Subject: Mid clamp for our solar rail

Hello,

We sell aluminium roof rails for framed solar modules and need a mid clamp: the fitting that sits between two neighbouring modules and holds both down to the rail. Two go at each joint, one on each rail. We expect to sell 500,000 a year. It is a cheap product, bought on price.

The modules are up to 2.5 m², with frames 35 or 40 mm high, and sit 18 mm apart. Each frame has a 2 mm outer wall right at the gap, a thin lip over the glass, and a top corner rounded to at least 0.3 mm. Module makers want at least 8 mm of lap on each frame, over at least 35 mm of its length. To avoid shading, nothing may stand more than 5 mm above the frames.

The rail crosses the gap at right angles. Its top channel has a central opening 19.5 mm wide, is 25.5 mm wide inside, and is 22 mm deep from the rail's top. On one side a 2 mm lip holds down; on the other, a ledge whose underside is 5.25 mm lower than the lip's. The rail's side channel is alike, with a guide rib 1 mm thick and 0.8 mm proud on the wall, centred 2.6 mm below the ledge's underside. The clamp must suit both.

Fitters must be able to put it in anywhere along the rail, from the open side, and tighten it from above with one common hand tool. It should arrive assembled. A box of 100 must weigh under 9 kg.

It must hold against 2.4 kPa of wind uplift without yielding, and last 25 years outdoors from -40 to 85 °C. Separate plates earth the frames, so the clamp need not.

We have sawing, machining and assembly here, and regular suppliers for castings, pressings, extrusions, mouldings, fasteners, springs and coatings.

Regards,
Product manager, roof mounting

The designer's answer:

**What the roof asks of one clamp**

A module inside a row has four clamps and shares each with a neighbour, so one clamp carries half a module: 2.5 m² × 2.4 kPa / 2 = 3 kN of uplift. It must also press the frames down hard enough that wind never lifts them free. The load path runs from frame to cap, through one fastener, to the rail's lip and ledge.

**Layout: three jobs, one screw**

1. **A cap above, a nut below, a screw between.** One M8 screw draws a T-section cap onto both frames against a nut in the channel. The cap turns freely on the screw, because cap and nut must cross at 90° in use.

2. **A Z-shaped nut that rolls in.** A plain nut wider than the opening must be slid in from the rail's end, not put in where it is needed. A flat hammer head, dropped in and turned, would meet only the lower ledge and tip over. The Z nut has a high lug for the lip and a low lug for the ledge. Tilted 40°, it is 18 mm wide and enters the 19.5 mm opening. Level, it is 24.4 mm wide and caught.

3. **A solid T cap, not a pressed hat.** The flange roots carry the whole clamp force. A hat in 2 mm sheet would see about 675 MPa there under the loads below, far past ordinary stainless sheet. A die-cast cap loses too: common casting alloys yield at about 140 MPa, and the chosen 4.8 mm flange sees up to 138 MPa before the notch at its root adds more.

**Clamp force and the screw**

4. **M8, tightened to 16 to 20 N·m dry.** With a torque factor of 0.2, 20 N·m gives 20,000 / (0.2 × 8) = 12.5 kN. On 36.6 mm² of stress area that is 342 MPa, against 450 MPa yield for A2-70 stainless. Twist during tightening uses much of the rest, so 20 N·m is the ceiling. At 16 N·m the force is still 10 kN, over three times the uplift.

5. **50 mm long.** The tip lies 55 mm below the flanges. On a 40 mm frame it is 15 mm below the rail's top and passes right through the nut, whose underside is at 13.5 mm. On a 35 mm frame it is 20 mm down, 2 mm off the channel floor. A 45 mm screw would engage only 9 mm of nut on the tall frame; a 55 mm one would hit the floor on the short frame.

6. **A narrow spring washer under the head.** It keeps a light tension if the joint settles until nearly slack. The DIN 7980 pattern is 12.7 mm across and enters a 14 mm counterbore; the ordinary wide pattern does not.

**The cap: strong at the root, low over the glass**

7. **17 mm stem.** It leaves 0.5 mm each side in the 18 mm gap. Being 40 mm long, it meets the frames after about 1.4° of turn, so they hold the cap while the screw turns.

8. **40 mm wide and 40 mm long.** Centred, each flange laps its frame by 11 mm.

9. **4.8 mm flanges.** The thin lip over the glass gives way, so the clamp force bears over the frame's outer wall, 1.5 mm from the stem: 6,250 × 1.5 / (40 × 4.8² / 6) = 61 MPa. Uplift at mid-flange adds 1,500 × 5.75 / 153.6 = 56 MPa. The total of 117 MPa compares with 240 MPa for 6061-T6; with the cap pushed against one frame, the far flange sees about 138 MPa. A 3 mm flange would reach 300 MPa, and a 4 mm one 169 MPa, which the notch at the root would take locally past 240.

10. **Head sunk 1.8 mm.** A head and washer on top of the cap would stand 14.8 mm above the frames. An 11.8 mm deep counterbore takes both and leaves a 7 mm floor, which gives the screw its reach. The 8.5 mm clearance hole is close, so the washer presses its seat with 12,500 / 69.9 = 179 MPa; a 9 mm hole would give 198 MPa.

**The nut: two heights, one thread**

11. **5.25 mm lugs, offset by their own thickness.** They therefore meet lip and ledge together. The shoulders beside them have a 3 mm radius, which takes about 1.2 mm off the nut's reach at each shoulder when tilted 40°.

12. **Raised flats, 1 mm each.** They lengthen the tapped hole from 10.5 to 12.5 mm, about 1.5 diameters, which suits a steel screw in aluminium. The upper flat stays 1 mm below the rail's top.

13. **A groove 1.4 mm wide and 1.2 mm deep** in the low lug's tip clears the side channel's rib.

14. **24.4 mm wide and 30 mm long.** The side channel's rib leaves only 24.7 mm. A 25 mm nut would have to roll its groove onto the rib, which takes about 6° of tilt, and its high lug would hit the lip first. Against one wall, the narrower nut's rounded far lug bears on only 24.4 − 22.5 − 0.8 = 1.1 mm. Clamp force and uplift then press it with 7,750 / (30 × 1.1) = 235 MPa; a 20 mm long nut would see 352 MPa.

**From bar to box at 500,000 a year**

- **Cap and nut:** 6061-T6 extrusions. Each has one section along its length, so the die gives every outside shape and the saw gives the length. The smallest outer corner radius is 0.4 mm. Bars are anodised before sawing, which is cheaper than handling small pieces but leaves ends and holes bare.
- **Cap:** drill, counterbore and chamfer in one holding, so the washer's seat is square to the hole.
- **Nut:** drill, countersink and tap M8 in one jig, grooved lug down. Tapping after anodising keeps the thread to size.
- **Both:** a brief tumble in plastic chips takes off burrs and spares the oxide.
- **Bought:** M8 × 50 screw, A2-70, with an ISO 4762 head but threaded along its whole length; DIN 7980 washer in stainless spring steel.

**Putting it together**

1. Lay the washer in the cap's counterbore.
2. Drop the screw, clean and ungreased, through both.
3. Run the nut three turns onto the tip, countersunk side toward the cap, so that the grooved lug is the lower one.
4. Check that the cap slides and turns freely, then pack.

**Check against the brief**

- **Frames of 35 and 40 mm:** met, with full thread at both. The limits are 34 and 41 mm.
- **Lap:** met. With the cap pushed against one frame, the other still has 10.5 mm, over 40 mm of length.
- **Height above frames:** met, 4.8 mm against 5, or 4.9 mm at the top of its tolerance.
- **Box under 9 kg:** met if the carton weighs under 0.4 kg. The clamps make 100 × 86 g = 8.6 kg. The cap is about 39 g; in steel it alone would be about 115 g.
- **One tool from above:** met; a torque wrench with a 6 mm hex bit, pulled with 100 N at 200 mm.
- **Arrives assembled:** met, but nothing stops a fitter unscrewing the nut completely. The loose cap also drops onto the nut and must be lifted by hand. A spring would cure that at extra cost.
- **Entry anywhere, both channels:** to be tested in both. The tilted nut fits the opening, and level it passes the side channel's rib with 24.7 − 24.4 = 0.3 mm to spare. Its entry, and its hold under lip and ledge on as little as 0.9 mm of lug, must be tested in each channel.
- **Uplift without yielding:** missed at the nut's lugs, and to be tested once they are changed. Adding all 3 kN to the clamp force, which is cautious, gives 423 MPa in the screw and 222 MPa under the washer. The rail presses the nut's lugs with 235 MPa against 240, but a nut 0.2 mm narrow, as its tolerance allows, bears on only 0.9 mm and sees 7,750 / (30 × 0.9) = 287 MPa. The 0.8 mm radius at the lug tips must come down to 0.4 mm, which makes that 199 MPa. In bending they see 7,750 × 2.6 / (30 × 5.25² / 6) = 146 MPa, and about 160 with the nut against one channel wall, where a 20 mm long nut would reach 240. The 0.4 mm radius at the low lug's root about doubles this locally, to some 320 MPa, so a thin skin there would yield. That lug needs a larger root radius and more thickness, and the high lug, squeezed as hard at its root, needs a larger radius there too. A pull test must then show that both keep their shape. The notch at the cap's flange root multiplies 117 MPa by about 1.65, which makes 193 MPa, or 228 with the cap pushed against one frame.
- **-40 to 85 °C:** to be tested. Aluminium grows more than the screw, by about 0.014 mm over 36 mm when hot, against 0.064 mm of screw stretch. That could add a fifth to the tension, and the cold could take about as much away. Heat and uplift cannot both reach the screw in full: stiff frames pass on the heat's 2.7 kN but little of the wind's 3 kN, and soft ones the reverse. Together they add at most 3 kN to a clamp fitted at 20 °C, which makes 15.5 kN against the screw's 16.5 kN yield load. Fitted at 0 °C, it could gain 2.7 × 85 / 65 = 3.5 kN and reach 16 kN, so the screw's tension must be measured on clamps tightened cold and then heated.
- **25 years outdoors:** to be tested, chiefly at the bare ends and thread.
- **Price:** not costed; suppliers' quotes for 500,000 a year are needed before release.

Three cautions go in the fitting instructions. Grease can lower the torque factor to 0.15, giving 16.7 kN, past the screw's 16.5 kN yield load. Packers that bear only at mid-lap would bend the flanges from about 20 N·m, or from about 16 N·m under full uplift. The cap should sit roughly central, because a tight frame corner pushed against the stem meets the 0.8 mm root radius first.

I won't release the clamp until the nut's lugs are changed, the quotes are in and it has passed the tests above.

design.py (build123d, millimetres) builds the pieces and their assembly, and ends with product, the parts list, where each made piece names the folder of its shop programs. Its other words: bodies: what moves as one, the first standing still; joints: a tree, each at 0 in the pose drawn; holds_by: the pair that keeps a setting, or hand, or load; stops: copies that meet at the end of a range; order: each copy with the way it comes from, and how far; show: about six seconds of the product at work; stands: false if it is held, hung or bolted down; mounted: what a wall, door or bench holds; comes_out: pulls right out; part_of: the larger machine; carries: the load of its use; yearly: how many are made in a year; spec: the ratings, loads, sizes and flows of such a product; tools: tool points with their payload; tolerances: datums, sizes and fits that matter, by piece.

FILE: design.py
"""Solar panel mid clamp: a socket screw draws a T-section cap onto two module frames, against a Z-section nut in the rail."""

from math import dist, radians, tan

from build123d import *


ALLOY = "aluminium 6061-T6"
DIE_R = 0.4  # least corner radius of both extrusions

# Screw: M8 with an ISO 4762 head
THREAD_D = 8
PITCH = 1.25
SCREW_L = 50  # fills the nut on the thickest frame and clears the channel floor on the thinnest
POINT_CHAMFER = 0.6
HEAD_D = 13
HEAD_H = 8
HEAD_R = 0.8
SOCKET_AF = 6  # takes an ISO 2936 hex key
SOCKET_DEPTH = 4.4
SOCKET_MOUTH_D = 7.2

# Lock washer: DIN 7980 size 8, under the head
WASHER_OD = 12.7
WASHER_ID = 8.1
WASHER_T = 2  # stands 4 high until tightened; drawn pressed flat
SPLIT_W = 0.3
SPLIT_ANGLE = 30

# Cap
CAP_L = 40
CAP_W = 40  # laps 11 over each module frame
CAP_H = 18.8
STEM_W = 17
FLANGE_T = 4.8  # keeps the notch at the root below yield
STEM_H = CAP_H - FLANGE_T
BEVEL_W = 3.5
BEVEL_ANGLE = 35
NOSE_R = 0.9
ROOT_R = 0.8  # clears the rounded corner of a frame that stands 0.5 off the stem
CLEARANCE_D = 8.5  # close, to give the narrow washer its full seat
COUNTERBORE_D = 14  # takes the ISO 4762 M8 head and leaves 1.5 of wall under each flange root
HEAD_SUNK = 1.8
COUNTERBORE_DEPTH = HEAD_SUNK + HEAD_H + WASHER_T
MOUTH_CHAMFER = 0.8

# Rail nut: the lugs bear under the lip and the lower ledge of the maker's own rail channel
NUT_L = 30  # spreads the load when the far lug bears on only 1.1
NUT_W = 24.4  # passes the side channel's guide rib, which leaves 24.7
NUT_H = 12.5
CORE_W = 16
PAD_W = 10.5  # raised flats that lengthen the thread
PAD_H = 1
CORE_H = NUT_H - 2 * PAD_H
LUG_T = CORE_H / 2
LUG_R = 0.8
SHOULDER_R = 3  # lets the nut roll into the channel
GROOVE_W = 1.4  # takes the guide rib of the rail's side channel
GROOVE_DEPTH = 1.2
THREAD_MOUTH_D = 8.6  # lead-in where the screw enters

TURNS_IN = 3
TIP_Z = NUT_H - TURNS_IN * PITCH
HEAD_Z = TIP_Z + SCREW_L
WASHER_Z = HEAD_Z - WASHER_T
CAP_Z = WASHER_Z + COUNTERBORE_DEPTH - CAP_H
TRAVEL = CAP_Z - NUT_H
RELEASE = NUT_H - TIP_Z + PITCH

# In service: frames 34 to 41 high, with the whole nut engaged, over a channel 22 deep or more
RAIL_LIP_T = 2
FRAME_H = 40
FRAME_GAP = 18
FRAME_WALL = 2  # the frame's upright outer wall takes the clamp force, as its lip over the glass gives way
WALL_Y = (FRAME_GAP + FRAME_WALL) / 2
FLANGE_Y = (STEM_W + CAP_W) / 4
FLANGE_Z = CAP_Z + STEM_H
RAIL_TOP_Z = NUT_H - PAD_H + RAIL_LIP_T
CLAMP_ANGLE = 360 * (FLANGE_Z - RAIL_TOP_Z - FRAME_H) / PITCH
UPLIFT_N = 3000  # half of a 2.5 m2 module at 2.4 kPa
TORQUE_NM = 20  # rated 16 to 20 on a dry thread; grease would overload the screw
TORQUE_FACTOR = 0.2
CLAMP_N = 1000 * TORQUE_NM / (TORQUE_FACTOR * THREAD_D)

ON_BASE = (Align.CENTER, Align.CENTER, Align.MIN)


def corners(sketch, *places):
    """The sketch's vertices at these distances from its two axes."""
    return [v for v in sketch.vertices() if any(dist((abs(v.X), abs(v.Y)), p) < 0.1 for p in places)]


def make_cap():
    """Extruded along x, with the stem's underside on z = 0."""
    nose = CAP_H - BEVEL_W * tan(radians(BEVEL_ANGLE))
    with BuildPart() as cap:
        with BuildSketch(Plane.YZ) as section:
            with BuildLine():
                Polyline((0, 0), (STEM_W / 2, 0), (STEM_W / 2, STEM_H), (CAP_W / 2, STEM_H),
                         (CAP_W / 2, nose), (CAP_W / 2 - BEVEL_W, CAP_H), (0, CAP_H))
                mirror(about=Plane.YZ)
            make_face()
            fillet([v for v in section.vertices() if abs(v.X) > CAP_W / 4], NOSE_R)
            fillet(corners(section, (STEM_W / 2, STEM_H)), ROOT_R)
            fillet(corners(section, (STEM_W / 2, 0)), DIE_R)
        extrude(amount=CAP_L / 2, both=True)
        with Locations((0, 0, CAP_H)):
            CounterBoreHole(CLEARANCE_D / 2, COUNTERBORE_D / 2, COUNTERBORE_DEPTH)
        chamfer(cap.faces().sort_by(Axis.Z)[-1].inner_wires()[0].edges(), MOUTH_CHAMFER)
    return cap.part


def make_rail_nut():
    """Extruded along x about its centre, with the high lug toward +y and the grooved low lug toward -y."""
    tip = NUT_W / 2
    with BuildPart() as nut:
        with BuildSketch(Plane.YZ) as section:
            Rectangle(CORE_W, CORE_H)
            fillet([v for v in section.vertices() if v.X * v.Y < 0], SHOULDER_R)
            Rectangle(PAD_W, NUT_H)
            Rectangle(tip, LUG_T, align=Align.MIN)
            Rectangle(tip, LUG_T, align=Align.MAX)
            with Locations((-tip, -LUG_T / 2)):
                SlotOverall(2 * GROOVE_DEPTH, GROOVE_W, mode=Mode.SUBTRACT)
            fillet(corners(section, (tip, 0), (tip, LUG_T)), LUG_R)
            fillet(corners(section, (CORE_W / 2, 0), (PAD_W / 2, CORE_H / 2), (PAD_W / 2, NUT_H / 2)), DIE_R)
            fillet(corners(section, (tip, (LUG_T - GROOVE_W) / 2), (tip, (LUG_T + GROOVE_W) / 2)), DIE_R)
        extrude(amount=NUT_L / 2, both=True)
        with Locations((0, 0, NUT_H / 2)):
            CounterSinkHole(THREAD_D / 2, THREAD_MOUTH_D / 2, counter_sink_angle=90)  # tapped M8 x 1.25, 6H
    return nut.part


def make_screw():
    with BuildPart() as screw:
        Cylinder(HEAD_D / 2, HEAD_H, align=ON_BASE)
        fillet(screw.edges().sort_by(Axis.Z)[-1], HEAD_R)
        with BuildSketch():
            Circle(THREAD_D / 2)
        extrude(amount=-SCREW_L)
        chamfer(screw.edges().sort_by(Axis.Z)[0], POINT_CHAMFER)
        with BuildSketch(Plane.XY.offset(HEAD_H)):
            RegularPolygon(SOCKET_AF / 2, 6, major_radius=False)
        extrude(amount=-SOCKET_DEPTH, mode=Mode.SUBTRACT)
        with Locations((0, 0, HEAD_H)):
            CounterSinkHole(SOCKET_AF / 4, SOCKET_MOUTH_D / 2, SOCKET_DEPTH, 120)
    return screw.part


def make_lock_washer():
    with BuildPart() as washer:
        Cylinder(WASHER_OD / 2, WASHER_T, align=ON_BASE)
        Hole(WASHER_ID / 2)
        with Locations(Location((WASHER_OD / 2, 0, WASHER_T / 2), (SPLIT_ANGLE, 0, 0))):
            Box(WASHER_OD / 2, SPLIT_W, 2 * WASHER_T, mode=Mode.SUBTRACT)
    return washer.part


if __name__ == "__main__":
    assembly = Compound(children=[
        Location((0, 0, NUT_H / 2)) * make_rail_nut(),  # Rail nut-1
        Location((0, 0, CAP_Z)) * make_cap(),  # Cap-1
        Location((0, 0, WASHER_Z)) * make_lock_washer(),  # Lock washer-1
        Location((0, 0, HEAD_Z)) * make_screw(),  # Screw-1
    ])

product = {
    "name": "Solar panel mid clamp",
    "yearly": 500000,
    "part_of": "solar module mounting rail",  # the frames are earthed by a separate toothed plate, not by the clamp
    "stands": False,
    "mounted": ["Rail nut-1"],  # it rolls into the channel and slides along it until tightened
    "pieces": {
        "Cap": {"folder": "cap", "material": ALLOY, "finish": "anodised aluminium"},
        "Rail nut": {"folder": "rail_nut", "material": ALLOY, "finish": "anodised aluminium"},
        "Screw": {"bought": f"ISO4762 M{THREAD_D}x{SCREW_L} A2-70, fully threaded",
                  "material": "stainless steel 304", "finish": "stainless steel"},
        "Lock washer": {"bought": "spring lock washer M8, DIN 7980, square section, 8.1 x 12.7 x 2",
                        "material": "stainless spring steel 301", "finish": "stainless steel", "grams": 1},
    },
    "bodies": {
        "nut": ["Rail nut-1"],
        "screw": ["Screw-1", "Lock washer-1"],  # the washer is loose on the shank and drops with the cap
        "cap": ["Cap-1"],
    },
    "joints": [
        {"name": "tighten", "type": "screw", "on": "nut", "moves": "screw", "at": [0, 0, NUT_H], "axis": [0, 0, -1],
         "pitch": PITCH, "range": [-360 * RELEASE / PITCH, 360 * TRAVEL / PITCH], "comes_out": True},
        {"name": "cap", "type": "turn-slide", "on": "screw", "moves": "cap", "at": [0, 0, CAP_Z], "axis": [0, 0, 1],
         "range": [-TRAVEL, 0], "holds_by": "posed"},  # with no frames under it, the cap drops onto the nut
    ],
    "stops": [
        # Off the rail the cap meets the nut; in service the frames stop it first
        {"joint": "tighten", "at": 360 * TRAVEL / PITCH, "between": ["Cap-1", "Rail nut-1"]},
        {"joint": "cap.slide", "at": 0, "between": ["Cap-1", "Lock washer-1"]},
        {"joint": "cap.slide", "at": -TRAVEL, "between": ["Cap-1", "Rail nut-1"]},
    ],
    "order": [
        {"put": ["Cap-1"]},
        {"put": ["Lock washer-1"], "from": [0, 0, 1], "travel": CAP_H},
        {"put": ["Screw-1"], "from": [0, 0, 1], "travel": SCREW_L + CAP_H},
        {"put": ["Rail nut-1"], "from": [0, 0, -1], "travel": RELEASE},
    ],
    "show": [
        {"move": {"cap.slide": -TRAVEL}, "seconds": 0.7},
        {"move": {"cap.slide": 0, "cap.turn": 90}, "seconds": 1.3},  # lifted, and set across the rail
        {"move": {"tighten": CLAMP_ANGLE, "cap.turn": 90 + CLAMP_ANGLE}, "seconds": 4},  # the frames keep the cap from turning
    ],
    "carries": [{"on": ["Cap-1"], "newtons": UPLIFT_N, "way": [0, 0, 1]}],
    "spec": {
        "size": [CAP_L, CAP_W, CAP_Z + CAP_H],
        "grams": 86,
        "use": "outdoor",
        "celsius": [-40, 85],
        "mates": [["Rail nut-1", "solar rail channel"], ["Cap-1", "module frames"]],
        # Once slack, the clamp is slid clear of the frames and tilted out of the channel
        "swap": {"pull": [0, 0, 1], "grip": "Cap-1", "release": "tighten", "live": False, "tools": True},
        "loads": [
            {"joint": "tighten", "newton_metres": TORQUE_NM},  # by hex key
            {"on": "Cap-1", "newtons": CLAMP_N / 2, "way": [0, 0, 1], "at": [0, WALL_Y, FLANGE_Z]},
            {"on": "Cap-1", "newtons": CLAMP_N / 2, "way": [0, 0, 1], "at": [0, -WALL_Y, FLANGE_Z]},
            {"on": "Cap-1", "newtons": UPLIFT_N / 2, "way": [0, 0, 1], "at": [0, FLANGE_Y, FLANGE_Z]},
            {"on": "Cap-1", "newtons": UPLIFT_N / 2, "way": [0, 0, 1], "at": [0, -FLANGE_Y, FLANGE_Z]},
        ],
    },
    "tolerances": {
        "Cap": {"general": "ISO 2768-mK", "datums": [[0, FLANGE_Y, STEM_H], [0, STEM_W / 2, STEM_H / 2]],
                "features": [{"at": [0, -STEM_W / 2, STEM_H / 2], "place": 0.2}]},
        "Rail nut": {"general": "ISO 2768-mK", "datums": [[0, CORE_W / 2, LUG_T], [0, NUT_W / 2, LUG_T / 2]],
                     "features": [{"at": [NUT_L / 2, 0, 0], "place": 0.3}]},  # the ends stay as sawn
    },
}
